**Background**

Our plant fixes felt, trim and thin board to wide, light panels. The fixing points lie far from any edge, where hand staplers cannot turn the legs over underneath. Our automation team needs a deep-throat air stapling machine on its own stand, worked by one operator who holds the panel with both hands. It will build ten a year for our trim lines.

**Goals**

- Staple anywhere on a panel 1,300 mm wide, so up to 650 mm in from an edge.
- Close staples in work 1 to 4 mm thick.
- Let panel edges and trim 55 mm high pass under the open head.
- Place a staple every 3 s, started by foot.
- Load a whole strip of 100 staples at a time.

**Constraints**

- Staples: 10 mm crown, wire 1.15 x 0.6 mm, legs of 6 or 8 mm, in 115 mm strips.
- Panels weigh up to 5 kg. The work surface stands 800 to 900 mm over the floor.
- Floor space 1,200 x 500 mm, height 1,600 mm, pedal and power supply apart. Mass up to 120 kg.
- Supplies: shop air at 6 bar, which may sag to 5, and a two-pin JIS C 8303 outlet. Controls run on 24 V.
- There is no room for a guard. The moving head may press on a hand with 140 N at most (ISO/TS 15066). Full force is allowed only when the opening is 6 mm or less, and no single controller fault may override that.
- After a stop or power cut the head stays where it is. It must then rise without pressing or firing.
- Indoor workshop, dry, with fibre dust.
- The maker is a small welding and machining shop. Its saw mitres to 60 degrees, and it makes no moulds or dies for this product.

---

### What has to reach the middle of the panel

Two things must meet at a point 650 mm from the edge: a staple head above and an anvil below. They must line up closely enough for each leg to find its groove.

A portal over the panel would be stiff, but its posts must stand more than 1,300 mm apart and the floor space is 1,200. A hand stapler with a loose anvil cannot keep the line. That leaves a C-frame open to the front. I put the tool axis 720 mm ahead of the column, so a 1,300 mm panel is covered by turning it round.

The head also has to travel. Driving a staple across 55 mm of air would leave it unguided, so one slide brings the whole stapler down and a second, short slide inside it drives the staple.

### Forces, from the staple outwards

I estimate 290 N to clinch one staple; trials must confirm it. At 0.5 MPa a 25 mm piston gives only 491 mm² x 0.5 = 245 N. A 32 mm piston gives 402 N, less 44 N of return spring and 15 N of seal drag: 343 N. At 0.6 MPa the net force is about 423 N.

That force also tries to lift the tool off the work, so the clamp must exceed it. A 40 mm cylinder gives 1,257 mm² x 0.6 = 754 N. With the head's own 68 N, the anvil sees about 820 N. An electric screw would need its own force control to suit every thickness; a cylinder simply stalls on the work, and the air is already there.

### A frame that is stiff rather than strong

Clamp and head together put 820 N x 720 mm = 590 N·m into the bed at the column. Bed and overarm are 180 x 60 mm box sections in S235. A solid plate of the same depth would need to be 92 mm thick for the bed's stiffness and would weigh about twice as much.

The bed has a 6 mm wall. Its stress is about 11 N/mm², and as a cantilever it bends 820 x 720³ / (3 x 210,000 x 1.65 million) = 0.29 mm. A 4 mm wall would give 0.41 mm. The overarm has a 4 mm wall, a 10 mm top plate and a haunch 115 mm deep at the column. A 10 mm plate backs the column.

The bed's top flange pulls on the column's 4 mm front wall with about 590,000 / 54 = 11 kN. A 6 mm knee plate inside the column's foot carries that pull to the outer corner.

At ten a year, sawn sections, laser-cut plates and MAG welds suit the shop. The haunch's shallow end is cut at the saw's 60 degree limit and the weld fills the rest. Welding moves things, so the anvil pad goes on last and the slide's seat is then milled parallel to it. Only a strip 50 mm wide needs cutting.

### Keeping the clamp out of the guides

The cylinder stands on the overarm directly over the tool. Placed over the guide shafts, 64 mm to one side, it would load them with 754 x 64 = 48 N·m at every stroke. In line, the shafts carry none of that moment.

They are two hardened 16 mm shafts, 126 mm apart, pressed into a milled yoke. Each runs in two bronze bushes in an aluminium block. The push rod ends in a button that floats 2 mm each way in a T-slot, so an imperfect seat does not bend the cylinder rod.

The cylinder's stroke is 75 mm. The head uses 64.5 of its 65 mm opening, then the piston lands in the rod cover, also on the tool axis. Rubber washers end the way up.

### A head that is safe to touch

The head approaches on 0.03 MPa: 38 N of air plus 68 N of weight, 106 N in all. It rises on 0.165 MPa over 1,056 mm², 174 N less the weight, which is 106 N as well. Weight is most of the downward figure, so the tool's barrel, base and handle are aluminium.

If the approach regulator passes, a pressure switch vents the line at 0.04 MPa, or 118 N. A relief valve holds 0.05 MPa, or 131 N, if the switch fails too.

If the lift regulator passed unchecked, the head would rise with up to 1,056 x 0.6 - 68 = 566 N. A 0.6 mm choke ahead of it lets in 19 l/min at most, and a relief valve behind it opens at 0.175 MPa and passes 20 l/min at 0.19. That holds the head to 1,056 x 0.19 - 68 = 133 N. As the head descends, the air returns through a check past the choke.

Full pressure waits for an inductive switch that closes at a 4.5 mm gap. The toe of the nose stands 1 mm higher, so the widest opening there is 5.5 mm. The switch itself feeds the clamp and fire coils, so a hung controller or shorted transistor cannot press on an open gap. Its bracket butts against the yoke's seat and cannot be set higher.

The tool's base stays 18 mm above the nose's face. Bare, it would leave 4.5 + 18 = 22.5 mm open beside magazine and nose when full force comes. A milled acetal filler under it reaches down to the toe's level, and a step in its far side leaves the magazine's peep hole in view, which shows when a whole strip fits.

A check valve, shut without power, traps the air under the piston and holds the head. After a stop, a lit button works the lift coil alone.

### The stapler

A 1 mm spring-steel blade shears the first staple off its strip and drives it down a channel in a hardened tool-steel nose. The blade stops 0.6 mm inside the nose, one wire thickness, so the crown lies on the work. A threaded sleeve under the piston's rubber buffer adjusts this by 0.6 mm each way. Depth is taken from the nose, so frame flex does not change it.

The magazine points to the operator. Its 154 mm rail takes the 115 mm strip, the spring follower and 11.9 mm of spare travel. Two catches release the follower for loading. The clincher is a separate hardened insert, because the staple legs wear it and not the anvil block.

### Bought parts, hoses and leads

Cylinder, valves, air set, switches, pedal and levelling feet are bought. The stapler's hose and trigger lead hang in a free loop between a tie on the yoke and one on the ram, so the stroke bends them without pulling. One 14-core trunk runs through the overarm to a block of M8 sockets, and each coil or sensor unplugs there.

### Building and servicing it

1. Weld the stand and the frame, mill and drill the slide's seat, and bolt frame to stand.
2. Bolt the anvil loosely on its pad. Fit the cylinder with its push rod, then the yoke, then the ram from below. Slide the drive bar over the button.
3. Build the stapler on the bench and screw it to the ram.
4. Lock the push rod with the nose on a 0.5 mm feeler, then set the anvil under the nose; it shifts 2 mm each way.
5. Fit the air set, valves, control box and lines, then set the staple depth on scrap.

The stapler comes off with two screws once its hose and lead are free. Two more free the filler, which covers the nose's screws.

### Check against the brief

- **Reach 650 mm:** met, 720.
- **Opening 55 mm:** met, 65.
- **Work 1 to 4 mm:** to be tested. Legs of 6 mm leave 6 - 0.6 - 2.5 = 2.9 mm under work of up to 2.5 mm, legs of 8 mm leave 3.4 under 4 mm; the clincher needs 2.2. At 4 mm the gap switch has only 0.5 mm in hand, so its setting matters.
- **One staple in 3 s:** to be tested; the pedal starts each stroke. At an estimated 100 mm/s both down and up, with a 0.3 s shot, a stroke takes about 1.6 s.
- **Whole strip of 100:** met, 115 mm on a 154 mm rail.
- **Work height 800 to 900 mm:** met, 845.
- **Panel of 5 kg:** met. At worst its centre hangs 650 mm ahead of the tool and tips the stand with 49 N x 745 mm = 37 N·m. The machine's weight balances that with its centre 37 mm behind the front feet; the column and most of the frame lie far behind them.
- **Size:** met, about 1,002 x 410 x 1,402 mm of 1,200 x 500 x 1,600.
- **Mass 120 kg:** the drawn sections and units add up to about 103 kg, to be weighed; 15% more would still pass.
- **24 V and outlet:** met, 10 W of coils on a 24 W supply with a two-pin plug.
- **Air down to 5 bar:** to be tested. A pressure switch blocks strokes below 0.45 MPa; set at 0.5 it would leave no room for losses in the air set. They may take 0.5 - 0.45 = 0.05 MPa, which has to be measured. At 0.45 MPa the driver keeps 804 x 0.45 - 59 = 303 N, only 4% over the estimated 290 N, so the clinch trials must show whether its piston has to grow.
- **Fibre dust:** to be tested, as shafts and magazine are open to it. If they bind, the guide blocks need wipers and the magazine a cover.
- **Hand force 140 N:** met as a steady force, 106 N at most in normal use. On the way down it stays at 131 N even if the approach regulator and its pressure switch both fail. On the way up it stays at 133 N if the lift regulator passes, as the relief valve holds 0.19 MPa and the limit is (140 + 68) / 1,056 = 0.197 MPa. Impact is to be tested.
- **Full force only at 6 mm or less:** 4.5 + 1 = 5.5 mm under toe and filler by the sizes, and less under the nose, but the height at which the switch really closes is to be tested. A thumb beside the magazine belongs in that test. If the switch closes above 5 mm, its hole in the bracket must go lower. Ahead of the anvil the rail, 4 mm above the nose's face, leaves 4.5 + 4 - 1 = 7.5 mm over 1 mm work, and the magazine's plug at its end, 6 mm above that face, leaves 9.5 mm: a miss, so both must come down to the toe's level. No controller fault bypasses the switch.
- **Hold after a stop, then rise:** provided for, not yet shown. The trapped air carries the head only at 68 / 1,056 = 0.064 MPa; how far it sinks first has to be worked out, and leakage tested.
- **Ten a year, no moulds or dies:** met, as the made pieces are sawn, cut, bent, wound or machined.

The weak spot is the throat, which I estimate opens 0.7 mm under full clamp. As the piston lands 0.5 mm short of the anvil, 1 mm work is then held with only some 590 N, which is still to be tested. That exceeds the driver's 423 N, but not by much. It stays open: if the nose lifts in the trial, the push rod must be set on a 1 - 0.7 = 0.3 mm feeler, which gives the full clamp.

design.py (build123d, millimetres) builds the pieces and their assembly, and ends with product, the parts list, where each made piece names the folder of its shop programs. Its other words: bodies: what moves as one, the first standing still; joins: how the copies of a body hold; joints: a tree, each at 0 in the pose drawn; after: joints that move first; holds_by: the pair that keeps a setting, or hand, or load; stops: copies that meet at the end of a range; springs: their two ends; cables: drawn only; order: each copy with the way it comes from, and how far; show: about six seconds of the product at work; comes_out: pulls right out; in_place: wound, tied or threaded where it sits; limbs: a latch, tab or flap that bends as part of its piece; carries: the load of its use; yearly: how many are made in a year; spec: the ratings, loads, sizes and flows of such a product; drives: what moves each axis; tools: tool points with their payload; tolerances: datums, sizes and fits that matter, by piece. Part 1 of 4:

FILE: design.py
"""Deep-throat air stapling machine: a welded C-frame on a stand, an air slide at its nose, and a fine-wire stapler over a clincher."""

from collections import namedtuple
from math import copysign, cos, radians, sin, tan

from build123d import *


# x = 0 is the front of the stand, y = 0 the middle of the beams.

# ---------------------------------------------------------------- stand
STAND_L, STAND_W = 750, 370
STAND_H = 750
LEG, LEG_WALL = 50, 3
RAIL, RAIL_WALL = 35, 2.5
LEG_CAP_T = 3
FOOT_Z, FOOT_T = 40, 12  # pads for the levellers
LOW_RAIL_Z = 180  # lower rails
SLEEVE_D, SLEEVE_WALL = 16, 2.5  # keeps the frame's bolts from crushing the rail
FRAME_BOLT_X = 70
RAIL_Y = (STAND_W - RAIL) / 2

# ---------------------------------------------------------------- C-frame
BEAM_W, BEAM_H, BEAM_WALL = 180, 60, 4
BEAM_R = 2 * BEAM_WALL
BED_WALL = 6  # the lower beam has no plate on its back, so it is a hot-finished section with a thicker wall
COLUMN_D = 100
KNEE_L, KNEE_PLAY, KNEE_ANGLE, KNEE_CLIP = 102, 1, 30, 8  # a plate inside the column's foot carries the lower beam's top flange to the outer corner
STRAP_W, STRAP_T = 100, 5
BEAM_CAP_T = 4
THROAT_H = 345
PLATE_T = 10  # top, corner and back plates
WEB_T = 6  # nose plate, haunch, gussets and knee plate
NOSE_X, NOSE_ANGLE = -175, 36
CORNER_ANGLE = 40
HAUNCH_H, HAUNCH_ANGLE = 115, 19
GUSSET_INSET, GUSSET_TIP = 3, 4
HEAD_PAD_L, HEAD_PAD_NEAR_L, HEAD_PAD_T = 200, 172, 12
YOKE_SEAT, YOKE_SEAT_W = 2, 50  # milled into the head pad after welding, parallel to the anvil pad
SIDE = BEAM_W / 2
BEAM_Z = STAND_H + STRAP_T  # underside of the lower beam
BED_Z = BEAM_Z + BEAM_H
ARM_Z = BED_Z + THROAT_H  # underside of the overarm
TOP_Z = ARM_Z + BEAM_H + PLATE_T
COLUMN_X = STAND_L - COLUMN_D
NOSE_RUN = (BEAM_H + PLATE_T - WEB_T / cos(radians(NOSE_ANGLE))) / tan(radians(NOSE_ANGLE))
CORNER_RUN = BEAM_H / tan(radians(CORNER_ANGLE))

# ---------------------------------------------------------------- anvil
TOOL_X = -70
ANVIL_PAD_L, ANVIL_PAD_T, ANVIL_BASE_T = 110, 7, 4
ANVIL_FRONT, ANVIL_REAR, ANVIL_W, ANVIL_H = -92, 52, 50, 19
ANVIL_BOLTS, WASHER_D, WASHER_T = (58, 140), 17, 3
ANVIL_SET = 2  # the clincher is set under the blade by this much each way
CLINCHER_L, CLINCHER_T = 16, 8  # hardened insert
CLINCH_R, CLINCH_DEPTH, CLINCH_Y = 2.5, 1.2, (2.5, 4)  # each leg lands on a slope of 40 degrees and is turned in
ANVIL_Z = BED_Z + ANVIL_PAD_T + ANVIL_BASE_T + ANVIL_H

# ---------------------------------------------------------------- slide
FEED = 64.5  # of an open gap of 65; it ends on the tool's axis, where the piston lands in the rod cover, and is set by the push rod's thread
YOKE_L, YOKE_H = 176, 36
YOKE_BAY_W, YOKE_BAY_H, YOKE_BAY_BACK, YOKE_BAY_R = 60, 20, 10, 6.5
GUIDE_PITCH, GUIDE_Y = 126, 64
SHAFT_D, SHAFT_L, SHAFT_SEAT = 16, 138, 23  # guide shafts
SHAFT_PLAY = 0.07  # the bushes close by 0.025 as they are pressed in
SHAFT_END_D, SHAFT_TIGHT = 15, 0.03  # each shaft's end is ground to r6 and pressed into an H7 seat
BUSH_D, BUSH_L, BUSH_TIGHT = 22, 25, 0.05  # two to a shaft
BLOCK_W, BLOCK_D, BLOCK_H = 50, 44, 114
BLOCK_EAR, BLOCK_EAR_T, BLOCK_EAR_R = 13, 12, 8.5
BLOCK_SCREWS = (60, 54, 12)  # across, apart in height, under the top
BUMPER_D, BUMPER_T = 26, 2  # rubber
RAM_L, RAM_H, RAM_T, RAM_LAND = 206, 79, 12, 2
BAR_L, BAR_H, BAR_FRONT, BAR_DROP = 116, 26, 14, 6
BAR_SCREW_PITCH, BAR_DOWEL_PITCH = 86, 40
PUSH_ROD_D, PUSH_ROD_L, NECK_D, NECK_L, BUTTON_H = 18, 101.5, 9, 8, 6
FLATS_AF, FLATS_Z, FLATS_L = 15, 64, 12  # for a spanner; flats and lock nut stand in the open when the head is down
T_SLOT_W, T_SLOT_H, T_NECK_W, T_SLOT_DEPTH = 22, 6.2, 13, 13  # the button floats 2 each way, so a seat that welding tilts by half a degree binds nothing
LUG_W, LUG_L, LUG_T, LUG_SCREW_PITCH = 44, 44, 12, 24  # the gap switch stops the soft approach at this lug; it touches nothing
SAFE_GAP = 4.5  # between nose and anvil; only from here down does the gap switch let the machine clamp and fire
GAP_SWITCH_D, GAP_SWITCH_L, GAP_SWITCH_PITCH, GAP_SWITCH_AIR = 8, 30, 1, 0.8  # it faces the stop lug from behind the ram
GAP_BRACKET_W, GAP_BRACKET_T, GAP_SCREW_PITCH, GAP_SCREW_DROP = 26, 4, 14, 8
END_TIE_Y, BACK_TIE_X, YOKE_TIE_Z = 76, -8, 14  # two ties hold the tool's hose off the yoke's corner
RAM_TIE_Y, RAM_TIE_DROP = 70, 72  # a third rides on the front guide block
EDGE, CORNER = 0.5, 1.5  # broken edges and rounded corners of milled pieces
PAD_Z = ARM_Z - HEAD_PAD_T
SEAT_Z = PAD_Z + YOKE_SEAT  # top of the yoke
RAM_Z = SEAT_Z - YOKE_H - BUMPER_T  # top of the ram plate
RAM_Y = GUIDE_Y - BLOCK_D / 2 - RAM_T  # its front face
BAR_D = RAM_Y + BAR_FRONT

# ---------------------------------------------------------------- feed cylinder: 40 bore, 75 stroke, 628 N at 0.5 MPa and 754 N at 0.6
CYL_BORE, CYL_ROD, CYL_STROKE = 40, 16, 75
CYL_COVER_D, CYL_BARREL_D, CYL_SPIGOT_D, CYL_BOLTS = 52, 45, 25, 26
CYL_COVER_H, CYL_LAP, CYL_PORT_Z = 59, 8, 16
CYL_HEAD_H, CYL_HEAD_PORT_Z, CYL_HEAD_TURN = 34, 20, 60
CYL_PISTON_H, CYL_ROD_OUT, CYL_ROD_THREAD = 20, 49.5, 24
CYL_BARREL_L = CYL_STROKE + CYL_PISTON_H
CYL_FLOOR = CYL_COVER_H - CYL_LAP
CYL_PISTON_Z = CYL_FLOOR + FEED

# ---------------------------------------------------------------- stapler, for J-line staples: crown 10, wire 1.15 x 0.6
# A leg needs 2.2 mm under the work to reach the clincher's floor. 1006J has 2.9 or more in work of 1 to 2.5 mm; 1008J, as loaded, 3.4 or more in 2.5 to 4
STAPLE_CROWN, STAPLE_LEG, STAPLE_WIRE, STAPLE_PITCH, STRIP_COUNT = 10, 8, 0.6, 1.15, 100  # a whole strip
TOOL_D, WAIST_D = 50, 46
TOOL_BORE, DRIVE = 32, 15.4  # 402 N at 0.5 MPa and 483 N at 0.6; the blade stops a wire's thickness inside the nose, so the crown lies on the work
CAP_H, CAP_BEVEL, CAP_SPIGOT_D, CAP_SPIGOT_H, CAP_DOWEL_Y = 12, 4, 20, 10, 16
PILOT_H, PILOT_PLAY = 2, 0.06  # cap and base centre in the bore
BARREL_H, WAIST_H = 80, 47
GASKET_D, GASKET_T, GASKET_SEAT = 48, 1, 0.8
GASKET_RING_D, SCREW_LOBE_D, DUCT_LOBE_D = 41, 7, 9  # a narrow ring with five lobes, which fills 71% of its seat
CAP_SCREW_R, BASE_SCREW_R, TOOL_SCREW_ANGLE = 20, 19, 60
DUCT_R, DUCT_D, NOTCH_W, NOTCH_H = 18.9, 3.5, 3, 6  # air duct in the barrel's wall
SEAL_DEPTH, SEAL_W, SEAL_PITCH = 1.2, 2.1, 15  # grooves for O-rings of 1.5 mm cord
LOW_WAIST_D, WAIST_PLAY, STEP_Z, STEP_LEAD = 45, 0.05, 15.5, 0.4  # the step lets the lower ring pass the air passage untouched
BASE_H, BASE_SLOT = 13, 1
BLADE_WAY_D = 13
PISTON_H, PISTON_BOSS_D, PISTON_BOSS_H, PISTON_PLAY = 12, 14, 6, 0.1
PISTON_ROOT, PISTON_GROOVE = 28.6, 2.7  # for an O-ring 28 x 2
STEM_D, STEM_L, SLIT_W, SLIT_H, BLADE_PIN_Z = 22, 34, 1.1, 14, 7
BLADE_W, BLADE_T, BLADE_L = 11, 1, 55
BUFFER_D, BUFFER_T = 22, 4  # NBR of 90 Shore A, 1.7 kN/mm: it gives 0.1 under a clinch, and 0.4 with 0.6 kN in a dry shot
SETTER_D, SETTER_PITCH, SETTER_SET = 18, 1, 0.6  # the depth sleeve carries the buffer, and screws it up or down by 0.6
SETTER_FLANGE_D, SETTER_RIM, SETTER_NECK_D, SETTER_FOOT, SETTER_THREAD_Z = 24.6, 1, 16.4, 2, (7.5, 13.5)
SETTER_HOLES, TOMMY_D, TOMMY_Z, TOMMY_WINDOW, TOMMY_FLOOR = 10, 2, 4.2, (20, 4), 6  # a pin through the base's window turns it, 0.1 a hole; the window also vents the tool
RETURN_SPRING = dict(wire=1.8, outer=29, active_coils=7, free_length=100, fitted_length=58)  # 32 to 44 N
HANDLE_L, HANDLE_W, HANDLE_H, HANDLE_RING_D, HANDLE_BLEND, HANDLE_EDGE = 119, 26, 31, 54, 7, 1
AIR_Z, AIR_PORT_X = 20, -100  # the passage along the handle
SWITCH_X, SWITCH_L, SWITCH_W, SWITCH_H, SWITCH_PINS = -46, 20, 6.4, 10, 9.5
SWITCH_BAY_L, SWITCH_BAY_W, SWITCH_BAY_X = 34, 7, -49
TRIGGER_L, TRIGGER_T, TRIGGER_ANGLE, TRIGGER_SWING = 28, 2.5, 22, 12
CLAMP_X, CLAMP_L, CLAMP_T, CLAMP_SCREW_PITCH, LEAD_D = -99, 22, 7, 15, 3
CLAMP_GROOVE = LEAD_D - 0.5  # so deep that the clamp squeezes the lead by a sixth
STAY_X, STAY_D, STAY_L, STAY_STUD = -128, 10, 69, 8
EYE_D, EYE_L = 20, 18.5
EYE_SPIGOT_D, EYE_SPIGOT_L, EYE_SEAL_Z, EYE_FLOAT = 10, 12, -7, 0.5  # it turns and slides to meet the stay, which keeps it in
MAG_L, MAG_W, MAG_H = 138, 24, 10.5
MAG_HEAD_L, MAG_HEAD_H, MAG_BOSS_L, MAG_BOSS_H = 45, 13, 20, 18
CHANNEL_W, CHANNEL_T, CHANNEL_H, NOSE_CHANNEL_W = 11.4, 1.2, STAPLE_LEG + 0.8, 11.5  # staple track and driver channel
SIGHT_X, SIGHT_W = (-112, -30), 4  # a slot in the roof shows the brass pusher, and so what is left
PEEP_X, PEEP_Z, PEEP_D = -12.3, 7.2, 2.5  # once no staple stands behind this hole, ten at most are left and a whole strip fits
LEAD_IN, LEAD_IN_L = 1, 2  # for the strip and the blade
CORE_L, CORE_W, CORE_H, CORE_FLOOR, CORE_EDGE = 154, 9.8, STAPLE_LEG, 2, 0.6  # long enough for a whole strip, 11.9 mm more, and the follower; the strip is laid on its open tail
TRACK_W, TRACK_END, TRACK_R, TRACK_WALL_H = 6.2, 3.1, 1.6, CORE_H - 1.1  # groove for pusher and spring; its end wall stops the pusher
HEEL_L, HEEL_H, TOE_STEP = 26, 4, 1  # over the anvil the heel comes down to the nose's face and the toe to 1 above it, so that no finger fits under them
QUENCH_R = 0.5  # inside corners of hardened pieces
MAG_SCREW_Y = 9
NOSE_T, NOSE_RIB_W, NOSE_RIB_L, NOSE_TOE_L, NOSE_R = 5, 5, 12, 32, 2
NOSE_BREAK, TOE_BREAK_X = 0.4, 15  # the edges that come down on the work are broken
FILLER_PLAY, FILLER_BACK, FILLER_FLOOR, FILLER_SCREW_Y = 0.3, -20, 4, 18  # it fills the room under the tool's base down to the toe's level, so that no finger fits there
PUSHER_L, PUSHER_W, PUSHER_H, PUSHER_BEVEL = 7, 6, CORE_H + STAPLE_WIRE, 0.2
FINGER_L, FINGER_T = 2.6, 1.5  # the pusher's finger reaches over the end wall, and holds the last staple under the blade
KEEPER_L, KEEPER_T, WINDOW_L = 3.5, 1.6, 6.5  # the plug's two catches snap into windows in the magazine's sides
PLUG_WALL, PLUG_PLAY = 8, 0.3
SPRING_SEAT_D, SPRING_SEAT = 6.5, 4  # the feed spring's pocket in the plug
PLUG_FLOOR = PLUG_WALL - SPRING_SEAT
CATCH_T, CATCH_DEPTH, CATCH_PLAY, CATCH_RELIEF, CATCH_SWING = 1.8, 0.8, 0.1, 1.1, 4.5
CATCH_PAD_X, CATCH_PAD_Y = (10, 14), 13.5  # finger and thumb pinch here, and so hold the follower as it comes free
SPRING_GUIDE_D, SPRING_GUIDE_L, SPRING_GUIDE_HEAD, SPRING_GUIDE_Z = 2.5, CORE_L + PLUG_WALL - 3.5, (3.6, 1.2), 4  # its head keeps pusher and spring on the plug
SPRING_STOP_D, SPRING_STOP_WALL, SPRING_STOP_L = 3.5, 0.45, 25  # keeps the spring from going solid
TOOL_Z = RAM_Z - RAM_H  # top of the cap
BARREL_Z = TOOL_Z - CAP_H - BARREL_H
HANDLE_Z = BARREL_Z + WAIST_H - HANDLE_H
MAG_Z = BARREL_Z - BASE_H + BASE_SLOT - MAG_HEAD_H  # the joint between magazine and core rail
NOSE_Z = MAG_Z - CORE_FLOOR - HEEL_H
FILLER_Z = NOSE_Z + TOE_STEP
FILLER_H = BARREL_Z - BASE_H - FILLER_Z
PISTON_Z = BARREL_Z + BARREL_H - PILOT_H - PISTON_BOSS_H - PISTON_H - STEM_L  # foot of the stem
SHEAR_X = -CHANNEL_T / 2
STRIP_REAR = -SHEAR_X - STRIP_COUNT * STAPLE_PITCH
PLUG_X = -CORE_L - PLUG_PLAY  # the plug's shoulder
SPRING_X = PLUG_X - SPRING_SEAT
FEED_SPRING = dict(wire=0.35, outer=5.9, active_coils=46, free_length=170, fitted_length=round(STRIP_REAR - PUSHER_L - SPRING_X, 2))  # 2.6 to 0.4 N; a strip weighs 0.14
PUSHER_TRAVEL = [round(STRIP_REAR + TRACK_END - FINGER_L, 2), round(FEED_SPRING["fitted_length"] - SPRING_STOP_L, 2)]  # to the last staple, and hard back
GAP_SWITCH_DROP = SEAT_Z - RAM_Z + NOSE_Z - ANVIL_Z - SAFE_GAP  # under the yoke's top: where the lug's lower edge stands at the safe gap

# ---------------------------------------------------------------- air set, valves and control box
AIR_LINE_Z, AIR_LINE_Y = 1192, -125
FILTER_X, FILTER_L, REGULATOR_X, REGULATOR_L, AIR_UNIT_D = 670, 42, 568, 50, 54
AIR_SCREW_DROP = 16
AIR_BRACKET = (152, 40, 8)
DUMP_L, SOCKET_L, TEE_L = 38, 55, 36
FIRE_VALVE_X, FIRE_VALVE_Z, FIRE_VALVE = -32, 1180, (40, 20, 26)
FEED_VALVE_X, FEED_VALVE_Z, FEED_VALVE = 320, 1188, (60, 18, 32)  # on the far side
HOLD_VALVE_T, LIFT_REGULATOR_T, APPROACH_REGULATOR_T = 18, 14, 24  # stacked under it
FIRE_CHOKE = 1.3  # the orifice ahead of the fire valve holds a dry shot to 1.5 m/s, and fills the tool in 0.15 s
JUNCTION_X, JUNCTION = 72, (116, 18, 32)  # on the far side
STOP_BOX_X, STOP_BOX = -32, (66, 46, 56)  # on the far side of the nose, above the work, with its button toward the operator
RAISE_AT, SET_UP_AT = (-15, 9), (13, -9)  # on its outer face: the lit button that raises and resets, and the key switch for setting up
FITTING_L, FLOW_CONTROL_L, PORT_THREAD = 18, 52, 6
HOSE_CLIP_X, HOSE_CLIP_Z, LEAD_CLIP_X, LEAD_CLIP_Z, BEAM_CLIP_X = 180, 1183, 692, 1080, (300, 540)
TRUNK_IN_X, TRUNK_IN_Z = 703, 1176  # behind the filter
TRUNK_TIE_Z = 1129
STOP_IN_Z = 1175  # the stop button's lead enters the overarm behind the air set
FLOOR_HOLE_X, FLOOR_HOLE_Y, FRONT_HOLE_Z = 150, -40, 773
BOX_X, BOX_Z, BOX_L, BOX_H, BOX_D = 705, 892, 90, 85, 50
SHEET_T, SHEET_R, SHEET_GAP = 1.5, 1.5, 0.2
TAB_L, TAB_H, TAB_SCREWS, RELIEF_W = 56, 17, (36, 11), 2
GLAND_Z, TRUNK_GLAND_X, LEAD_GROMMET_X, LOW_GLAND_X = 21, 21, -28, (-24, 12)
BOARD_L, BOARD_H, BOARD_T, BOARD_R, BOARD_POSTS, POST_H = 78, 62, 1.6, 2, (70, 54), 12
TRAY_SCREWS = (40, 30)
PEDAL_AT, SUPPLY_AT, MAINS_PLUG_AT = Pos(-190, -90, 0), Pos(-140, 110, 0), Pos(-350, 140, 0)  # on the floor
TEE_X = REGULATOR_X - REGULATOR_L / 2 - DUMP_L - SOCKET_L - TEE_L / 2
SPACER_L = FILTER_X - FILTER_L / 2 - REGULATOR_X - REGULATOR_L / 2
SPACER_X = REGULATOR_X + REGULATOR_L / 2 + SPACER_L / 2
ARM_MID = ARM_Z + BEAM_H / 2

# ---------------------------------------------------------------- holes
G18, G14 = 9.73, 13.16  # pipe threads 1/8 and 1/4: parallel ports to ISO 228, for taper studs with sealant
PITCH = {2.5: 0.45, 3: 0.5, 4: 0.7, 5: 0.8, 6: 1, 8: 1.25, 10: 1.5, 12: 1.75, G18: 0.907, G14: 1.337}
CLEAR = {3: 3.4, 4: 4.5, 5: 5.5, 6: 6.6, 8: 9, 10: 11}
RECESS = {3: 6.5, 4: 8, 5: 10, 6: 11, 8: 14}
POINT = 0.3  # a drill's point, in diameters
UP, DOWN, FORE, AFT, NEAR, FAR = (0, 0, 1), (0, 0, -1), (-1, 0, 0), (1, 0, 0), (0, -1, 0), (0, 1, 0)

Holes = namedtuple("Holes", "kind at way d depth through pitch recess sink", defaults=(True, 0, None, 0))
Bar = namedtuple("Bar", "axis w h wall start end start_cut end_cut r", defaults=(0, 0, 0))


def corner_r(bar):
    """A box tube's outer corner: two walls, unless it has a radius of its own."""
    return bar.r or 2 * bar.wall


def drilled(at, way, d, depth, through=True):
    return Holes("drill", at, way, d, depth, through)


def bolted(at, way, m, depth, recess=0, countersunk=False):
    """Clearance holes for screws of size m, plain, counterbored or countersunk to ISO 10642."""
    return Holes("drill", at, way, CLEAR[m], depth, recess=(RECESS[m], recess) if recess else None, sink=2.24 * m if countersunk else 0)


def tapped(at, way, m, depth, through=True, pitch=None):
    return Holes("tap", at, way, m, depth, through, pitch or PITCH[m])


def reamed(at, way, d, depth, through=True):
    """H7 holes with a lead-in."""
    return Holes("ream", at, way, d, depth, through, sink=d + (1 if d > 4 else 0.6))


def seated(at, way, d, depth):
    """H7 bores with a lead-in and a flat shoulder."""
    return Holes("seat", at, way, d, depth, False, sink=d + 1)


def core_d(holes):
    """The stock drill that goes before a tap or a reamer."""
    return round((holes.d - (holes.pitch or 0.2)) * 10 + 0.01) / 10


def drill_depth(holes):
    """How deep the full diameter of that drill goes."""
    return holes.depth + (0 if holes.through else {"tap": 3 * holes.pitch, "ream": 1}.get(holes.kind, 0))


def pattern(a, b):
    """The corners of a rectangle a x b about the origin."""
    return [(i * a / 2, j * b / 2) for i in (-1, 1) for j in (-1, 1)]


def pair(a):
    return (-a / 2, a / 2)


# ---------------------------------------------------------------- features
def sink(*sets):
    """Cuts sets of holes into the part that is being built."""
    for h in sets:
        r = h.d / 2
        if h.recess:
            side = [(h.recess[0] / 2, 0), (h.recess[0] / 2, h.recess[1]), (r, h.recess[1])]
        else:
            side = [(h.sink / 2, 0), (r, h.sink / 2 - r)] if h.sink else [(r, 0)]
        side.append((r, h.depth))
        if h.through or h.kind == "seat":
            side.append((0, h.depth))
        elif h.kind == "drill":
            side.append((0, h.depth + POINT * h.d))
        else:
            core, deep = core_d(h), drill_depth(h)
            side += [(core / 2, h.depth), (core / 2, deep), (0, deep + POINT * core)]
        tool = Solid.revolve(Face(Wire.make_polygon([(x, 0, z) for x, z in [(0, 0), *side]])), 360, Axis.Z)
        with Locations(*[Plane(p, z_dir=h.way) for p in h.at]):
            add(tool, mode=Mode.SUBTRACT)


def turn(profile, mode=Mode.ADD, plane=Plane.XZ):
    """Revolves a profile of (radius, height) about the plane's second axis."""
    with BuildSketch(plane) as section:
        Polygon(*profile, align=None)
    revolve(section.sketch, Axis(plane.origin, plane.y_dir), mode=mode)


def outline(corners, plane=Plane.XY):
    """A sketch through corners (x, y) or (x, y, radius)."""
    with BuildSketch(plane) as sketch:
        Polygon(*[c[:2] for c in corners], align=None)
        for x, y, r in [c for c in corners if len(c) > 2 and c[2]]:
            fillet(sketch.vertices().sort_by_distance((x, y, 0))[0], r)
    return sketch.sketch


def rectangle(x0, x1, y0, y1, r=0):
    return [(x0, y0, r), (x1, y0, r), (x1, y1, r), (x0, y1, r)]


def prism(corners, start, end, plane=Plane.XY, mode=Mode.ADD):
    """Extrudes an outline along the plane's normal."""
    extrude(outline(corners, plane.offset(start)), end - start, dir=plane.z_dir, mode=mode)


def block(xs, ys, zs, r=0, mode=Mode.ADD):
    prism(rectangle(*xs, *ys, r), *zs, mode=mode)


def boss(at, way, d, length, mode=Mode.ADD):
    with Locations(Plane(at, z_dir=way)):
        Cylinder(d / 2, length, align=(Align.CENTER, Align.CENTER, Align.MIN), mode=mode)


def hexagon(across, start, end, plane=Plane.XY, mode=Mode.ADD):
    with BuildSketch(plane.offset(start)) as sketch:
        RegularPolygon(across / 2, 6, major_radius=False)
    extrude(sketch.sketch, end - start, mode=mode)


def break_edges(part, axis, size=EDGE):
    """Chamfers the rims of the two outer faces across the axis."""
    faces = part.faces().filter_by(axis).sort_by(axis)
    chamfer([*faces[0].outer_wire().edges(), *faces[-1].outer_wire().edges()], size)


def lead_in(x, half, z, way, r):
    """A lead-in of 45 degrees: a groove from y = -half to half with round ends, r to each side at the height z."""
    with BuildSketch(Plane((x, 0, z), x_dir=FAR, z_dir=way)) as mouth:
        SlotCenterToCenter(2 * half, 2 * r)
    extrude(mouth.sketch, r - 0.2, taper=45, mode=Mode.SUBTRACT)


def mirrored(half):
    """The corners of an outline from those on its side y > 0."""
    return [*half, *[(x, -y, *r) for x, y, *r in reversed(half)]]


def ring(outer, bore, height):
    with BuildPart() as part:
        with BuildSketch():
            Circle(outer / 2)
            Circle(bore / 2, mode=Mode.SUBTRACT)
        extrude(amount=height)
    return part.part


def sawn(bar, holes=()):
    """A length of flat bar or box tube; its two cuts may slope in the XZ plane."""
    plane = Plane.YZ if bar.axis == "X" else Plane.XY
    across = plane.y_dir if bar.axis == "X" else plane.x_dir
    with BuildPart() as part:
        with BuildSketch(plane.offset(bar.start - BEAM_H)):
            if bar.wall:
                RectangleRounded(bar.w, bar.h, corner_r(bar))
                RectangleRounded(bar.w - 2 * bar.wall, bar.h - 2 * bar.wall, corner_r(bar) - bar.wall, mode=Mode.SUBTRACT)
            else:
                Rectangle(bar.w, bar.h)
        extrude(amount=bar.end - bar.start + 2 * BEAM_H)
        for place, cut, keep in ((bar.start, bar.start_cut, Keep.TOP), (bar.end, bar.end_cut, Keep.BOTTOM)):
            split(bisect_by=Plane(plane.z_dir * place, z_dir=plane.z_dir - across * tan(radians(cut))), keep=keep)
        sink(*holes)
    return part.part


def plate(corners, thickness, holes=()):
    with BuildPart() as part:
        prism(corners, 0, thickness)
        sink(*holes)
    return part.part


# ================================================================ stand
LEG_BAR = Bar("Z", LEG, LEG, LEG_WALL, 0, STAND_H - LEG_CAP_T - FOOT_Z - FOOT_T)
LONG_RAIL = Bar("X", RAIL, RAIL, RAIL_WALL, *pair(STAND_L - 2 * LEG))
CROSS_RAIL = Bar("X", RAIL, RAIL, RAIL_WALL, *pair(STAND_W - 2 * LEG))
RAIL_VENT = drilled([(0, 0, -RAIL / 2)], UP, 4, RAIL_WALL)  # lets the air out in welding
RAIL_SLEEVES = drilled([(x, 0, RAIL / 2) for x in pair(STAND_L - 2 * FRAME_BOLT_X)], DOWN, SLEEVE_D, RAIL)._replace(sink=SLEEVE_D + 3)  # a weld chamfer, dressed flush
LEG_OUTLINE = rectangle(*pair(LEG), *pair(LEG), 2 * LEG_WALL)
FOOT_THREAD = tapped([(0, 0, FOOT_T)], DOWN, 12, FOOT_T)


def make_leg():
    return sawn(LEG_BAR)


def make_top_rail():
    return sawn(LONG_RAIL, [RAIL_VENT, RAIL_SLEEVES])


def make_low_rail():
    return sawn(LONG_RAIL, [RAIL_VENT])


def make_cross_rail():
    return sawn(CROSS_RAIL, [RAIL_VENT])


def make_rail_sleeve():
    return ring(SLEEVE_D, SLEEVE_D - 2 * SLEEVE_WALL, RAIL)


def make_leg_cap():
    return plate(LEG_OUTLINE, LEG_CAP_T)


def make_foot_pad():
    return plate(LEG_OUTLINE, FOOT_T, [FOOT_THREAD])


# ================================================================ C-frame
GROMMET_HOLE, TWIN_HOLE, LEAD_HOLE, STOP_HOLE, ACCESS_D = 14, 20, 7, 9, 50
CLIP_REACH = 12  # from a clip's screw to its loop
TRUNK_X = BOX_X + TRUNK_GLAND_X
TIE_X, TIE_Z = BOX_X + LOW_GLAND_X[1] - CLIP_REACH, BEAM_Z + 47
FIRE_SCREWS, FEED_SCREWS = [(-14, 8), (14, -9)], [(-16, -9), (16, -9)]
JUNCTION_SCREWS, STOP_BOX_SCREWS = [(x, 0) for x in pair(JUNCTION[0] - 12)], [(-25, -16), (25, 16)]
FIRE_LEAD_AT, FIRE_LEAD_OUT = (-98, ARM_MID + 13), (142, ARM_MID - 17)
AIR_BRACKET_X, AIR_BRACKET_Z = (REGULATOR_X + FILTER_X) / 2 - 2, AIR_LINE_Z - 8
AIR_BRACKET_SCREWS = [(x - AIR_BRACKET_X, z) for x in (REGULATOR_X, FILTER_X) for z in pair(20)]
CYL_SCREWS = [(TOOL_X + x, y) for x, y in pattern(CYL_BOLTS, CYL_BOLTS)]
TWIN_CLIP_Y = -SIDE + 12

LOWER_BEAM = Bar("X", BEAM_W, BEAM_H, BED_WALL, BEAM_CAP_T, COLUMN_X, r=BEAM_R)
LOWER_BEAM_HOLES = dict(
    anvil=drilled([(ANVIL_BOLTS[0] / 2, y, BEAM_H / 2) for y in pair(ANVIL_BOLTS[1])], DOWN, 10, BED_WALL),  # room for the bolts' tips
    cables=drilled([(FLOOR_HOLE_X, FLOOR_HOLE_Y, -BEAM_H / 2)], UP, TWIN_HOLE, BED_WALL),
    clips=tapped([(x, TWIN_CLIP_Y, -BEAM_H / 2) for x in BEAM_CLIP_X], UP, 4, BED_WALL))
COLUMN = Bar("Z", COLUMN_D, BEAM_W, BEAM_WALL, 0, ARM_Z - BEAM_Z)
COLUMN_MID = COLUMN_X + COLUMN_D / 2
COLUMN_HOLES = dict(
    clips=tapped([(x - COLUMN_MID, -SIDE, z - BEAM_Z)
                  for x, z in ((LEAD_CLIP_X + CLIP_REACH, LEAD_CLIP_Z), (TIE_X, TIE_Z), (TRUNK_X - CLIP_REACH, TRUNK_TIE_Z))], FAR, 4, BEAM_WALL),
    box=tapped([(BOX_X + x - COLUMN_MID, -SIDE, BOX_Z + z - BEAM_Z) for x, z in pattern(*TRAY_SCREWS)], FAR, 4, BEAM_WALL),
    vent=drilled([(-COLUMN_D / 2, 0, BEAM_H / 2)], AFT, 6, BEAM_WALL))
OVERARM = Bar("X", BEAM_W, BEAM_H, BEAM_WALL, NOSE_X + BEAM_H / 2 / tan(radians(NOSE_ANGLE)), STAND_L - CORNER_RUN / 2, 90 - NOSE_ANGLE, CORNER_ANGLE - 90)
OVERARM_HOLES = dict(
    access=drilled([(TOOL_X, 0, -BEAM_H / 2)], UP, ACCESS_D, BEAM_WALL),  # for the push rod and a key
    rod=drilled([(TOOL_X, 0, BEAM_H / 2)], DOWN, CYL_SPIGOT_D, BEAM_WALL),
    cylinder=bolted([(x, y, BEAM_H / 2) for x, y in CYL_SCREWS], DOWN, 6, BEAM_WALL),
    trunk=drilled([(TRUNK_IN_X, -SIDE, TRUNK_IN_Z - ARM_MID)], FAR, GROMMET_HOLE, BEAM_WALL),
    branch=drilled([(TEE_X, -SIDE, AIR_LINE_Z - ARM_MID)], FAR, GROMMET_HOLE, BEAM_WALL),
    fire_lead=drilled([(FIRE_LEAD_AT[0], -SIDE, FIRE_LEAD_AT[1] - ARM_MID)], FAR, LEAD_HOLE, BEAM_WALL),
    fire_valve=tapped([(FIRE_VALVE_X + x, -SIDE, FIRE_VALVE_Z + z - ARM_MID) for x, z in FIRE_SCREWS], FAR, 3, BEAM_WALL),
    clip=tapped([(HOSE_CLIP_X, -SIDE, HOSE_CLIP_Z + CLIP_REACH - ARM_MID)], FAR, 4, BEAM_WALL),
    air_set=tapped([(AIR_BRACKET_X + x, -SIDE, AIR_BRACKET_Z + z - ARM_MID) for x, z in AIR_BRACKET_SCREWS], FAR, 4, BEAM_WALL),
    stop_lead=drilled([(SPACER_X, -SIDE, STOP_IN_Z - ARM_MID)], FAR, STOP_HOLE, BEAM_WALL),
    stop_entry=drilled([(STOP_BOX_X, SIDE, 0)], NEAR, STOP_HOLE, BEAM_WALL),
    stop_box=tapped([(STOP_BOX_X + x, SIDE, z) for x, z in STOP_BOX_SCREWS], NEAR, 4, BEAM_WALL),
    far_lines=drilled([(TEE_X, SIDE, AIR_LINE_Z - ARM_MID), (JUNCTION_X, SIDE, 0)], NEAR, GROMMET_HOLE, BEAM_WALL),
    fire_plug=drilled([(FIRE_LEAD_OUT[0], SIDE, FIRE_LEAD_OUT[1] - ARM_MID)], NEAR, LEAD_HOLE, BEAM_WALL),
    feed_valve=tapped([(FEED_VALVE_X + x, SIDE, FEED_VALVE_Z + z - ARM_MID) for x, z in FEED_SCREWS], NEAR, 4, BEAM_WALL),
    junction=tapped([(JUNCTION_X + x, SIDE, z) for x, z in JUNCTION_SCREWS], NEAR, 4, BEAM_WALL))
TOP_MITRE, BACK_MITRE = CORNER_ANGLE / 2, (90 - CORNER_ANGLE) / 2
TOP_LAP, BACK_LAP = (PLATE_T / 2 * tan(radians(a)) for a in (TOP_MITRE, BACK_MITRE))
# The top plate runs out on the nose's slope, so that its seam with the nose plate lies ahead of the cylinder's foot and 10 mm under it; no weld touches the seat
NOSE_PLATE = Bar("X", BEAM_W, WEB_T, 0, 0, (BEAM_H - WEB_T / 2 / cos(radians(NOSE_ANGLE))) / sin(radians(NOSE_ANGLE)), NOSE_ANGLE, NOSE_ANGLE - 90)
TOP_PLATE = Bar("X", BEAM_W, PLATE_T, 0, NOSE_X + NOSE_RUN - PLATE_T / 2 / tan(radians(NOSE_ANGLE)), STAND_L - CORNER_RUN + TOP_LAP, 90 - NOSE_ANGLE, TOP_MITRE)
TOP_PLATE_HOLES = dict(
    spigot=reamed([(TOOL_X, 0, PLATE_T / 2)], DOWN, CYL_SPIGOT_D, PLATE_T),
    cylinder=bolted([(x, y, PLATE_T / 2) for x, y in CYL_SCREWS], DOWN, 6, PLATE_T))
CORNER_PLATE = Bar("X", BEAM_W, PLATE_T, 0, -TOP_LAP, BEAM_H / sin(radians(CORNER_ANGLE)) + BACK_LAP, -TOP_MITRE, BACK_MITRE)
BACK_PLATE = Bar("Z", PLATE_T, BEAM_W, 0, 0, ARM_Z - BEAM_Z + BACK_LAP, 0, BACK_MITRE)
HAUNCH_RISE = HAUNCH_H - WEB_T / cos(radians(HAUNCH_ANGLE))  # at the plate's upper face
HAUNCH_CUT = 60  # the steepest cut of the saw, the weld fills the rest
HAUNCH = Bar("X", BEAM_W, WEB_T, 0, -HAUNCH_RISE / sin(radians(HAUNCH_ANGLE)) - WEB_T / 2 * (tan(radians(HAUNCH_ANGLE)) + tan(radians(HAUNCH_CUT))), 0,
             HAUNCH_CUT, -HAUNCH_ANGLE)
GUSSET_L = (HAUNCH_RISE - GUSSET_TIP) / tan(radians(HAUNCH_ANGLE))
GUSSET_OUTLINE = [(0, 0), (-GUSSET_L, 0), (-GUSSET_L, -GUSSET_TIP), (0, -HAUNCH_RISE)]
KNEE_HALF = (BEAM_W - 2 * BEAM_WALL - KNEE_PLAY) / 2
# Its clipped corners clear the column's radii and vent the room above it
KNEE_OUTLINE = mirrored([(0, KNEE_HALF - KNEE_CLIP), (KNEE_CLIP, KNEE_HALF), (KNEE_L - KNEE_CLIP, KNEE_HALF), (KNEE_L, KNEE_HALF - KNEE_CLIP)])
STRAP_OUTLINE = rectangle(*pair(STRAP_W), *pair(STAND_W), 3)
STRAP_HOLES = bolted([(FRAME_BOLT_X - STRAP_W / 2, y, STRAP_T) for y in (-RAIL_Y, RAIL_Y)], DOWN, 10, STRAP_T)
BEAM_CAP_OUTLINE = rectangle(*pair(BEAM_W), *pair(BEAM_H), BEAM_R)
FRONT_HOLE_Y = -10
BEAM_CAP_HOLE = drilled([(FRONT_HOLE_Y, FRONT_HOLE_Z - BEAM_Z - BEAM_H / 2, BEAM_CAP_T)], DOWN, TWIN_HOLE, BEAM_CAP_T)
YOKE_BOLTS, YOKE_DOWELS = pattern(88, 22), [(x, 0) for x in pair(158)]
HEAD_PAD_OUTLINE = [(NOSE_X - TOOL_X + x, y, 2) for x, y in ((0, -SIDE), (HEAD_PAD_NEAR_L, -SIDE), (HEAD_PAD_L, RAM_Y), (HEAD_PAD_L, SIDE), (0, SIDE))]
HEAD_PAD_HOLES = dict(
    access=drilled([(0, 0, 0)], UP, ACCESS_D, HEAD_PAD_T),
    yoke=tapped([(x, GUIDE_Y + y, YOKE_SEAT) for x, y in YOKE_BOLTS], UP, 8, HEAD_PAD_T - YOKE_SEAT),
    dowels=reamed([(x, GUIDE_Y + y, YOKE_SEAT) for x, y in YOKE_DOWELS], UP, 6, HEAD_PAD_T - YOKE_SEAT))
HEAD_PAD_X = (NOSE_X - TOOL_X, NOSE_X - TOOL_X + HEAD_PAD_L)
ANVIL_OUTLINE = rectangle(*pair(ANVIL_PAD_L), -SIDE, SIDE, 2)
ANVIL_PAD_HOLES = tapped([(x, y, ANVIL_PAD_T) for x, y in pattern(*ANVIL_BOLTS)], DOWN, 6, ANVIL_PAD_T)


def make_lower_beam():
    return sawn(LOWER_BEAM, LOWER_BEAM_HOLES.values())


def make_column():
    return sawn(COLUMN, COLUMN_HOLES.values())


def make_overarm():
    return sawn(OVERARM, OVERARM_HOLES.values())


def make_nose_plate():
    return sawn(NOSE_PLATE)


def make_top_plate():
    return sawn(TOP_PLATE, TOP_PLATE_HOLES.values())


def make_corner_plate():
    return sawn(CORNER_PLATE)


def make_back_plate():
    return sawn(BACK_PLATE)


def make_haunch():
    return sawn(HAUNCH)


def make_gusset():
    return plate(GUSSET_OUTLINE, WEB_T)


def make_knee_plate():
    return plate(KNEE_OUTLINE, WEB_T)


def make_strap():
    return plate(STRAP_OUTLINE, STRAP_T, [STRAP_HOLES])


def make_beam_cap():
    return plate(BEAM_CAP_OUTLINE, BEAM_CAP_T, [BEAM_CAP_HOLE])


def make_head_pad():
    with BuildPart() as part:
        prism(HEAD_PAD_OUTLINE, 0, HEAD_PAD_T)
        block(HEAD_PAD_X, (SIDE - YOKE_SEAT_W, SIDE), (0, YOKE_SEAT), mode=Mode.SUBTRACT)
        sink(*HEAD_PAD_HOLES.values())
    return part.part


def make_anvil_pad():
    return plate(ANVIL_OUTLINE, ANVIL_PAD_T, [ANVIL_PAD_HOLES])


# ================================================================ anvil
ANVIL_SCREWS, CLINCHER_SCREWS = pattern(70, 28), pair(34)
ANVIL_BASE_HOLES = dict(
    bolts=drilled([(x, y, ANVIL_BASE_T) for x, y in pattern(*ANVIL_BOLTS)], DOWN, 6 + 2 * ANVIL_SET, ANVIL_BASE_T),
    block=bolted([(x, y, 0) for x, y in ANVIL_SCREWS], UP, 4, ANVIL_BASE_T, countersunk=True))
ANVIL_BLOCK_OUTLINE = rectangle(ANVIL_FRONT, ANVIL_REAR, *pair(ANVIL_W), CORNER)
ANVIL_BLOCK_HOLES = dict(
    base=tapped([(x, y, 0) for x, y in ANVIL_SCREWS], UP, 4, 9, through=False),
    clincher=tapped([(TOOL_X, y, ANVIL_H - CLINCHER_T) for y in CLINCHER_SCREWS], DOWN, 4, ANVIL_H - CLINCHER_T))
CLINCHER_PLAY = 0.06
CLINCHER_OUTLINE = rectangle(*pair(CLINCHER_L - CLINCHER_PLAY), *pair(ANVIL_W - 1), CORNER)
CLINCHER_HOLES = bolted([(0, y, CLINCHER_T) for y in CLINCHER_SCREWS], DOWN, 4, CLINCHER_T, countersunk=True)


def make_anvil_base():
    return plate(ANVIL_OUTLINE, ANVIL_BASE_T, ANVIL_BASE_HOLES.values())


def make_anvil_block():
    with BuildPart() as part:
        prism(ANVIL_BLOCK_OUTLINE, 0, ANVIL_H)
        break_edges(part, Axis.Z)
        block([TOOL_X + x for x in pair(CLINCHER_L)], pair(ANVIL_W), (ANVIL_H - CLINCHER_T, ANVIL_H), mode=Mode.SUBTRACT)
        sink(*ANVIL_BLOCK_HOLES.values())
    return part.part


def make_clincher():
    with BuildPart() as part:
        prism(CLINCHER_OUTLINE, 0, CLINCHER_T)
        break_edges(part, Axis.Z)
        sink(CLINCHER_HOLES)
        height = CLINCHER_T - CLINCH_DEPTH + CLINCH_R
        for side in (-1, 1):
            with BuildSketch(Plane.XY.offset(height)):
                with Locations((0, side * sum(CLINCH_Y) / 2)):
                    SlotCenterToCenter(CLINCH_Y[1] - CLINCH_Y[0], 2 * CLINCH_R, rotation=90)
                split(bisect_by=Plane.YZ)
            revolve(axis=Axis((0, 0, height), FAR), mode=Mode.SUBTRACT)
    return part.part


# ================================================================ slide
YOKE_OUTLINE = rectangle(*pair(YOKE_L), *pair(BLOCK_D), CORNER)
YOKE_BAY = rectangle(*pair(YOKE_BAY_W), -BLOCK_D, BLOCK_D / 2 - YOKE_BAY_BACK, YOKE_BAY_R)
YOKE_HOLES = dict(
    shafts=seated([(x, 0, 0) for x in pair(GUIDE_PITCH)], UP, SHAFT_END_D, SHAFT_SEAT),
    shaft_screws=bolted([(x, 0, YOKE_H) for x in pair(GUIDE_PITCH)], DOWN, 6, YOKE_H - SHAFT_SEAT, recess=7),
    bolts=bolted([(x, y, 0) for x, y in YOKE_BOLTS], UP, 8, YOKE_H, recess=9),
    dowels=reamed([(x, y, YOKE_H) for x, y in YOKE_DOWELS], DOWN, 6, 10, through=False),
    bracket=tapped([(x, BLOCK_D / 2, YOKE_H - GAP_SCREW_DROP) for x in pair(GAP_SCREW_PITCH)], NEAR, 4, 10, through=False),
    end_tie=tapped([(YOKE_L / 2, END_TIE_Y - GUIDE_Y, YOKE_TIE_Z + CLIP_REACH)], FORE, 4, 8, through=False),
    back_tie=tapped([(BACK_TIE_X - TOOL_X, BLOCK_D / 2, YOKE_TIE_Z + CLIP_REACH)], NEAR, 4, 8, through=False))
SHAFT_THREAD = tapped([(0, 0, SHAFT_L)], DOWN, 6, 13, through=False)
SHAFT_LEAD = 1
SHAFT_R, SHAFT_END_R, SHAFT_STEP_Z = (SHAFT_D - SHAFT_PLAY) / 2, (SHAFT_END_D + SHAFT_TIGHT) / 2, SHAFT_L - SHAFT_SEAT - 1
SHAFT_PROFILE = [(0, 0), (SHAFT_R - SHAFT_LEAD, 0), (SHAFT_R, SHAFT_LEAD), (SHAFT_R, SHAFT_STEP_Z - SHAFT_R + SHAFT_END_R), (SHAFT_END_R, SHAFT_STEP_Z),
                 (SHAFT_END_R, SHAFT_L - SHAFT_LEAD), (SHAFT_END_R - SHAFT_LEAD, SHAFT_L), (0, SHAFT_L)]
EAR_X = BLOCK_W / 2 + BLOCK_EAR
BLOCK_FACE = [(-BLOCK_W / 2, -BLOCK_H, CORNER), (BLOCK_W / 2, -BLOCK_H, CORNER), (BLOCK_W / 2, -RAM_H, BLOCK_EAR_R), (EAR_X, -RAM_H, CORNER),
              (EAR_X, 0, CORNER),
              (-EAR_X, 0, CORNER), (-EAR_X, -RAM_H, CORNER), (-BLOCK_W / 2, -RAM_H, BLOCK_EAR_R)]
BLOCK_ROWS = [(x, -BLOCK_SCREWS[2] - row * BLOCK_SCREWS[1]) for x in pair(BLOCK_SCREWS[0]) for row in (0, 1)]
BLOCK_HOLES = dict(
    bushes=seated([(0, 0, 0)], DOWN, BUSH_D, 2 * BUSH_L),
    shaft=drilled([(0, 0, -BLOCK_H)], UP, SHAFT_D + 2, BLOCK_H - 2 * BUSH_L),
    plate=tapped([(x, -BLOCK_D / 2, z) for x, z in BLOCK_ROWS], FAR, 5, BLOCK_EAR_T),
    tie=tapped([(-BLOCK_W / 2, RAM_TIE_Y - GUIDE_Y, CLIP_REACH - RAM_TIE_DROP)], AFT, 4, 8, through=False))
LAND_W = GUIDE_PITCH - 2 * EAR_X - 0.6  # leaves the blocks room to be set on their shafts
BAR_ROWS = (-BAR_DROP - BAR_H / 2, -RAM_H + BAR_H / 2)
LUG_SCREW_Y = (RAM_T + RAM_LAND) / 2
RAM_OUTLINE = rectangle(*pair(RAM_L), -RAM_H, 0, CORNER)
RAM_HOLES = dict(
    blocks=bolted([(c + x, 0, z) for c in pair(GUIDE_PITCH) for x, z in BLOCK_ROWS], FAR, 5, RAM_T, recess=5.5),
    bars=tapped([(x, 0, z) for z in BAR_ROWS for x in pair(BAR_SCREW_PITCH)], FAR, 6, RAM_T),
    dowels=reamed([(x, 0, z) for z in BAR_ROWS for x in pair(BAR_DOWEL_PITCH)], FAR, 6, RAM_T + RAM_LAND),
    lug=tapped([(x, LUG_SCREW_Y, 0) for x in pair(LUG_SCREW_PITCH)], DOWN, 5, 12, through=False))
BAR_OUTLINE = rectangle(*pair(BAR_L), -BAR_FRONT, RAM_Y, CORNER)
BAR_HOLES = dict(
    screws=bolted([(x, -BAR_FRONT, BAR_H / 2) for x in pair(BAR_SCREW_PITCH)], FAR, 6, BAR_D, recess=7.5),
    dowels=reamed([(x, RAM_Y, BAR_H / 2) for x in pair(BAR_DOWEL_PITCH)], NEAR, 6, 10, through=False))
TOOL_BAR_HOLES = dict(
    spigot=seated([(0, 0, 0)], UP, CAP_SPIGOT_D, CAP_SPIGOT_H + 0.5),
    screw=bolted([(0, 0, BAR_H)], DOWN, 8, BAR_H - CAP_SPIGOT_H, recess=9),
    dowel=reamed([(0, CAP_DOWEL_Y, 0)], UP, 4, 6, through=False))
PUSH_ROD_THREAD = tapped([(0, 0, PUSH_ROD_L)], DOWN, 12, 18, through=False, pitch=1.25)
PUSH_ROD_PROFILE = [(0, 0), (PUSH_ROD_D / 2 - EDGE, 0), (PUSH_ROD_D / 2, EDGE), (PUSH_ROD_D / 2, BUTTON_H), (NECK_D / 2, BUTTON_H),
                    (NECK_D / 2, BUTTON_H + NECK_L), (PUSH_ROD_D / 2, BUTTON_H + NECK_L),
                    (PUSH_ROD_D / 2, PUSH_ROD_L - EDGE), (PUSH_ROD_D / 2 - EDGE, PUSH_ROD_L), (0, PUSH_ROD_L)]
LUG_OUTLINE = rectangle(*pair(LUG_W), 0, LUG_L, 4)
LUG_HOLES = bolted([(x, LUG_SCREW_Y, LUG_T) for x in pair(LUG_SCREW_PITCH)], DOWN, 5, LUG_T, recess=5.5)
BUMPER_BORE = SHAFT_D + 0.5

# The bracket's top butts against the yoke's seat, so the gap switch cannot be set higher
GAP_BRACKET_OUTLINE = rectangle(*pair(GAP_BRACKET_W), 0, GAP_SWITCH_DROP + GAP_SWITCH_D + 1, 3)
GAP_BRACKET_HOLES = dict(
    screws=bolted([(x, GAP_SCREW_DROP, GAP_BRACKET_T) for x in pair(GAP_SCREW_PITCH)], DOWN, 4, GAP_BRACKET_T),
    switch=tapped([(0, GAP_SWITCH_DROP, GAP_BRACKET_T)], DOWN, GAP_SWITCH_D, GAP_BRACKET_T, pitch=GAP_SWITCH_PITCH))


def make_yoke():
    with BuildPart() as part:
        prism(YOKE_OUTLINE, 0, YOKE_H)
        break_edges(part, Axis.Z)
        prism(YOKE_BAY, 0, YOKE_BAY_H, mode=Mode.SUBTRACT)
        sink(*YOKE_HOLES.values())
    return part.part


def make_guide_shaft():
    with BuildPart() as part:
        turn(SHAFT_PROFILE)
        sink(SHAFT_THREAD)
    return part.part


def make_bush():
    with BuildPart() as part:
        add(ring(BUSH_D + BUSH_TIGHT, SHAFT_D, BUSH_L))
        chamfer(part.edges().filter_by(GeomType.CIRCLE), EDGE)
    return part.part


def make_guide_block():
    with BuildPart() as part:
        prism(BLOCK_FACE, *pair(BLOCK_D), Plane.XZ)
        break_edges(part, Axis.Y)
        for xs in ((-EAR_X, -BLOCK_W / 2), (BLOCK_W / 2, EAR_X)):
            block(xs, (BLOCK_EAR_T - BLOCK_D / 2, BLOCK_D / 2), (-BLOCK_H, 0), mode=Mode.SUBTRACT)
        sink(*BLOCK_HOLES.values())
    return part.part


def make_ram_plate():
    with BuildPart() as part:
        prism(RAM_OUTLINE, -RAM_T - RAM_LAND, 0, Plane.XZ)
        break_edges(part, Axis.Y)
        for xs in ((-RAM_L / 2, -LAND_W / 2), (LAND_W / 2, RAM_L / 2)):
            block(xs, (RAM_T, RAM_T + RAM_LAND), (-RAM_H, 0), mode=Mode.SUBTRACT)
        sink(*RAM_HOLES.values())
    return part.part


def make_drive_bar():
    floor = BAR_H - T_SLOT_DEPTH
    with BuildPart() as part:
        prism(BAR_OUTLINE, 0, BAR_H)
        break_edges(part, Axis.Z)
        for width, height in ((T_SLOT_W, T_SLOT_H), (T_NECK_W, T_SLOT_DEPTH)):
            with BuildSketch(Plane.XY.offset(floor)):
                with Locations((0, RAM_Y / 2)):
                    SlotCenterToCenter(RAM_Y, width, rotation=90)
            extrude(amount=height, mode=Mode.SUBTRACT)
        sink(*BAR_HOLES.values())
    return part.part


def make_tool_bar():
    with BuildPart() as part:
        prism(BAR_OUTLINE, 0, BAR_H)
        break_edges(part, Axis.Z)
        sink(*BAR_HOLES.values(), *TOOL_BAR_HOLES.values())
    return part.part


def make_push_rod():
    with BuildPart() as part:
        turn(PUSH_ROD_PROFILE)
        for xs in ((-PUSH_ROD_D, -FLATS_AF / 2), (FLATS_AF / 2, PUSH_ROD_D)):
            block(xs, pair(PUSH_ROD_D), (FLATS_Z, FLATS_Z + FLATS_L), mode=Mode.SUBTRACT)
        sink(PUSH_ROD_THREAD)
    return part.part


def make_stop_lug():
    with BuildPart() as part:
        prism(LUG_OUTLINE, 0, LUG_T)
        break_edges(part, Axis.Z)
        sink(LUG_HOLES)
    return part.part


def make_gap_bracket():
    return plate(GAP_BRACKET_OUTLINE, GAP_BRACKET_T, GAP_BRACKET_HOLES.values())


def make_up_bumper():
    return ring(BUMPER_D, BUMPER_BORE, BUMPER_T)


# ================================================================ stapler
CAP_SCREWS, BASE_SCREWS = (pattern(2 * r * cos(radians(TOOL_SCREW_ANGLE)), 2 * r * sin(radians(TOOL_SCREW_ANGLE))) for r in (CAP_SCREW_R, BASE_SCREW_R))
PILOT_R = (TOOL_BORE - PILOT_PLAY) / 2
SPIGOT_R = (CAP_SPIGOT_D - 0.04) / 2
CAP_PROFILE = [(0, -PILOT_H), (PILOT_R - EDGE, -PILOT_H), (PILOT_R, EDGE - PILOT_H), (PILOT_R, 0), (TOOL_D / 2, 0), (TOOL_D / 2, CAP_H - CAP_BEVEL),
               (TOOL_D / 2 - CAP_BEVEL, CAP_H),
               (SPIGOT_R, CAP_H), (SPIGOT_R, CAP_H + CAP_SPIGOT_H - 1), (SPIGOT_R - 1, CAP_H + CAP_SPIGOT_H), (0, CAP_H + CAP_SPIGOT_H)]
CAP_HOLES = dict(
    mount=tapped([(0, 0, CAP_H + CAP_SPIGOT_H)], DOWN, 8, 15.5, through=False),
    screws=bolted([(x, y, CAP_H) for x, y in CAP_SCREWS], DOWN, 3, CAP_H, recess=5),
    dowel=reamed([(0, CAP_DOWEL_Y, CAP_H)], DOWN, 4, 6, through=False))
LOW_WAIST_R, WAIST_R = ((d - WAIST_PLAY) / 2 for d in (LOW_WAIST_D, WAIST_D))
WAIST_STEP = HANDLE_Z - BARREL_Z + STEP_Z + 0.5
DUCT_Z = HANDLE_Z + AIR_Z - BARREL_Z
SEAL_GROOVES = [(DUCT_Z + z, 2 * (r - SEAL_DEPTH)) for z, r in zip(pair(SEAL_PITCH), (LOW_WAIST_R, WAIST_R))]  # height and root
BARREL_PROFILE = [(TOOL_BORE / 2 + EDGE, 0), (LOW_WAIST_R - EDGE, 0), (LOW_WAIST_R, EDGE), (LOW_WAIST_R, WAIST_STEP), (WAIST_R, WAIST_STEP + 1),
                  (WAIST_R, WAIST_H),
                  (TOOL_D / 2 - EDGE, WAIST_H), (TOOL_D / 2, WAIST_H + EDGE), (TOOL_D / 2, BARREL_H), (GASKET_D / 2, BARREL_H),
                  (GASKET_D / 2, BARREL_H - GASKET_SEAT), (TOOL_BORE / 2 + EDGE, BARREL_H - GASKET_SEAT), (TOOL_BORE / 2, BARREL_H - GASKET_SEAT - EDGE),
                  (TOOL_BORE / 2, EDGE)]
BARREL_HOLES = dict(
    cap=tapped([(x, y, BARREL_H - GASKET_SEAT) for x, y in CAP_SCREWS], DOWN, 3, 10, through=False),
    base=tapped([(x, y, 0) for x, y in BASE_SCREWS], UP, 3, 9, through=False),
    duct=drilled([(-DUCT_R, 0, BARREL_H - GASKET_SEAT)], DOWN, DUCT_D, BARREL_H - GASKET_SEAT - DUCT_Z + 1, through=False),
    inlet=drilled([(-WAIST_D / 2, 0, DUCT_Z)], AFT, DUCT_D, WAIST_D / 2 - DUCT_R, through=False))
GASKET_HOLES = bolted([(x, y, GASKET_T) for x, y in CAP_SCREWS], DOWN, 3, GASKET_T)
GASKET_LOBES = [*[(x, y, SCREW_LOBE_D) for x, y in CAP_SCREWS], (-DUCT_R, 0, DUCT_LOBE_D)]
MAG_BOLT_X, CORE_SCREW_X, CORE_DOWELS = -17, (-75, -121), [(-40, MAG_SCREW_Y), (-108, -MAG_SCREW_Y)]
BASE_PROFILE = [(0, 0), (TOOL_D / 2 - 1, 0), (TOOL_D / 2, 1), (TOOL_D / 2, BASE_H - 2), (TOOL_D / 2 - 2, BASE_H), (PILOT_R, BASE_H),
                (PILOT_R, BASE_H + PILOT_H - EDGE),
                (PILOT_R - EDGE, BASE_H + PILOT_H), (0, BASE_H + PILOT_H)]
BASE_SLOT_W = MAG_W + 0.06
LOCK_Z, LOCK_L = sum(SETTER_THREAD_Z) / 2 - 1, 16
BASE_HOLES = dict(
    screws=bolted([(x, y, 0) for x, y in BASE_SCREWS], UP, 3, BASE_H, recess=4),
    magazine=tapped([(MAG_BOLT_X, y, BASE_SLOT) for y in (-MAG_SCREW_Y, MAG_SCREW_Y)], UP, 3, BASE_H - BASE_SLOT),
    dowel=reamed([(MAG_BOLT_X, 0, BASE_SLOT)], UP, 3, 7, through=False),
    filler=tapped([(0, y, 0) for y in pair(2 * FILLER_SCREW_Y)], UP, 3, 4.5, through=False),  # ends under the depth lock
    lock=tapped([(0, TOOL_D / 2, LOCK_Z)], NEAR, 4, TOOL_D / 2 - SETTER_D / 2 + 1))
BASE_THREAD = tapped([(0, 0, BASE_H + PILOT_H)], DOWN, SETTER_D, BASE_H + PILOT_H, pitch=SETTER_PITCH)
# The depth sleeve's heights count from the base's underside
BUFFER_Z, SETTER_FLANGE_Z = round(PISTON_Z - DRIVE - BUFFER_T - BARREL_Z + BASE_H, 2), BASE_H + PILOT_H + SETTER_SET
SETTER_TOP, SETTER_CUP_R, THREAD_LEAD = BUFFER_Z + SETTER_RIM, BUFFER_D / 2 + 0.1, (SETTER_D - SETTER_NECK_D) / 2
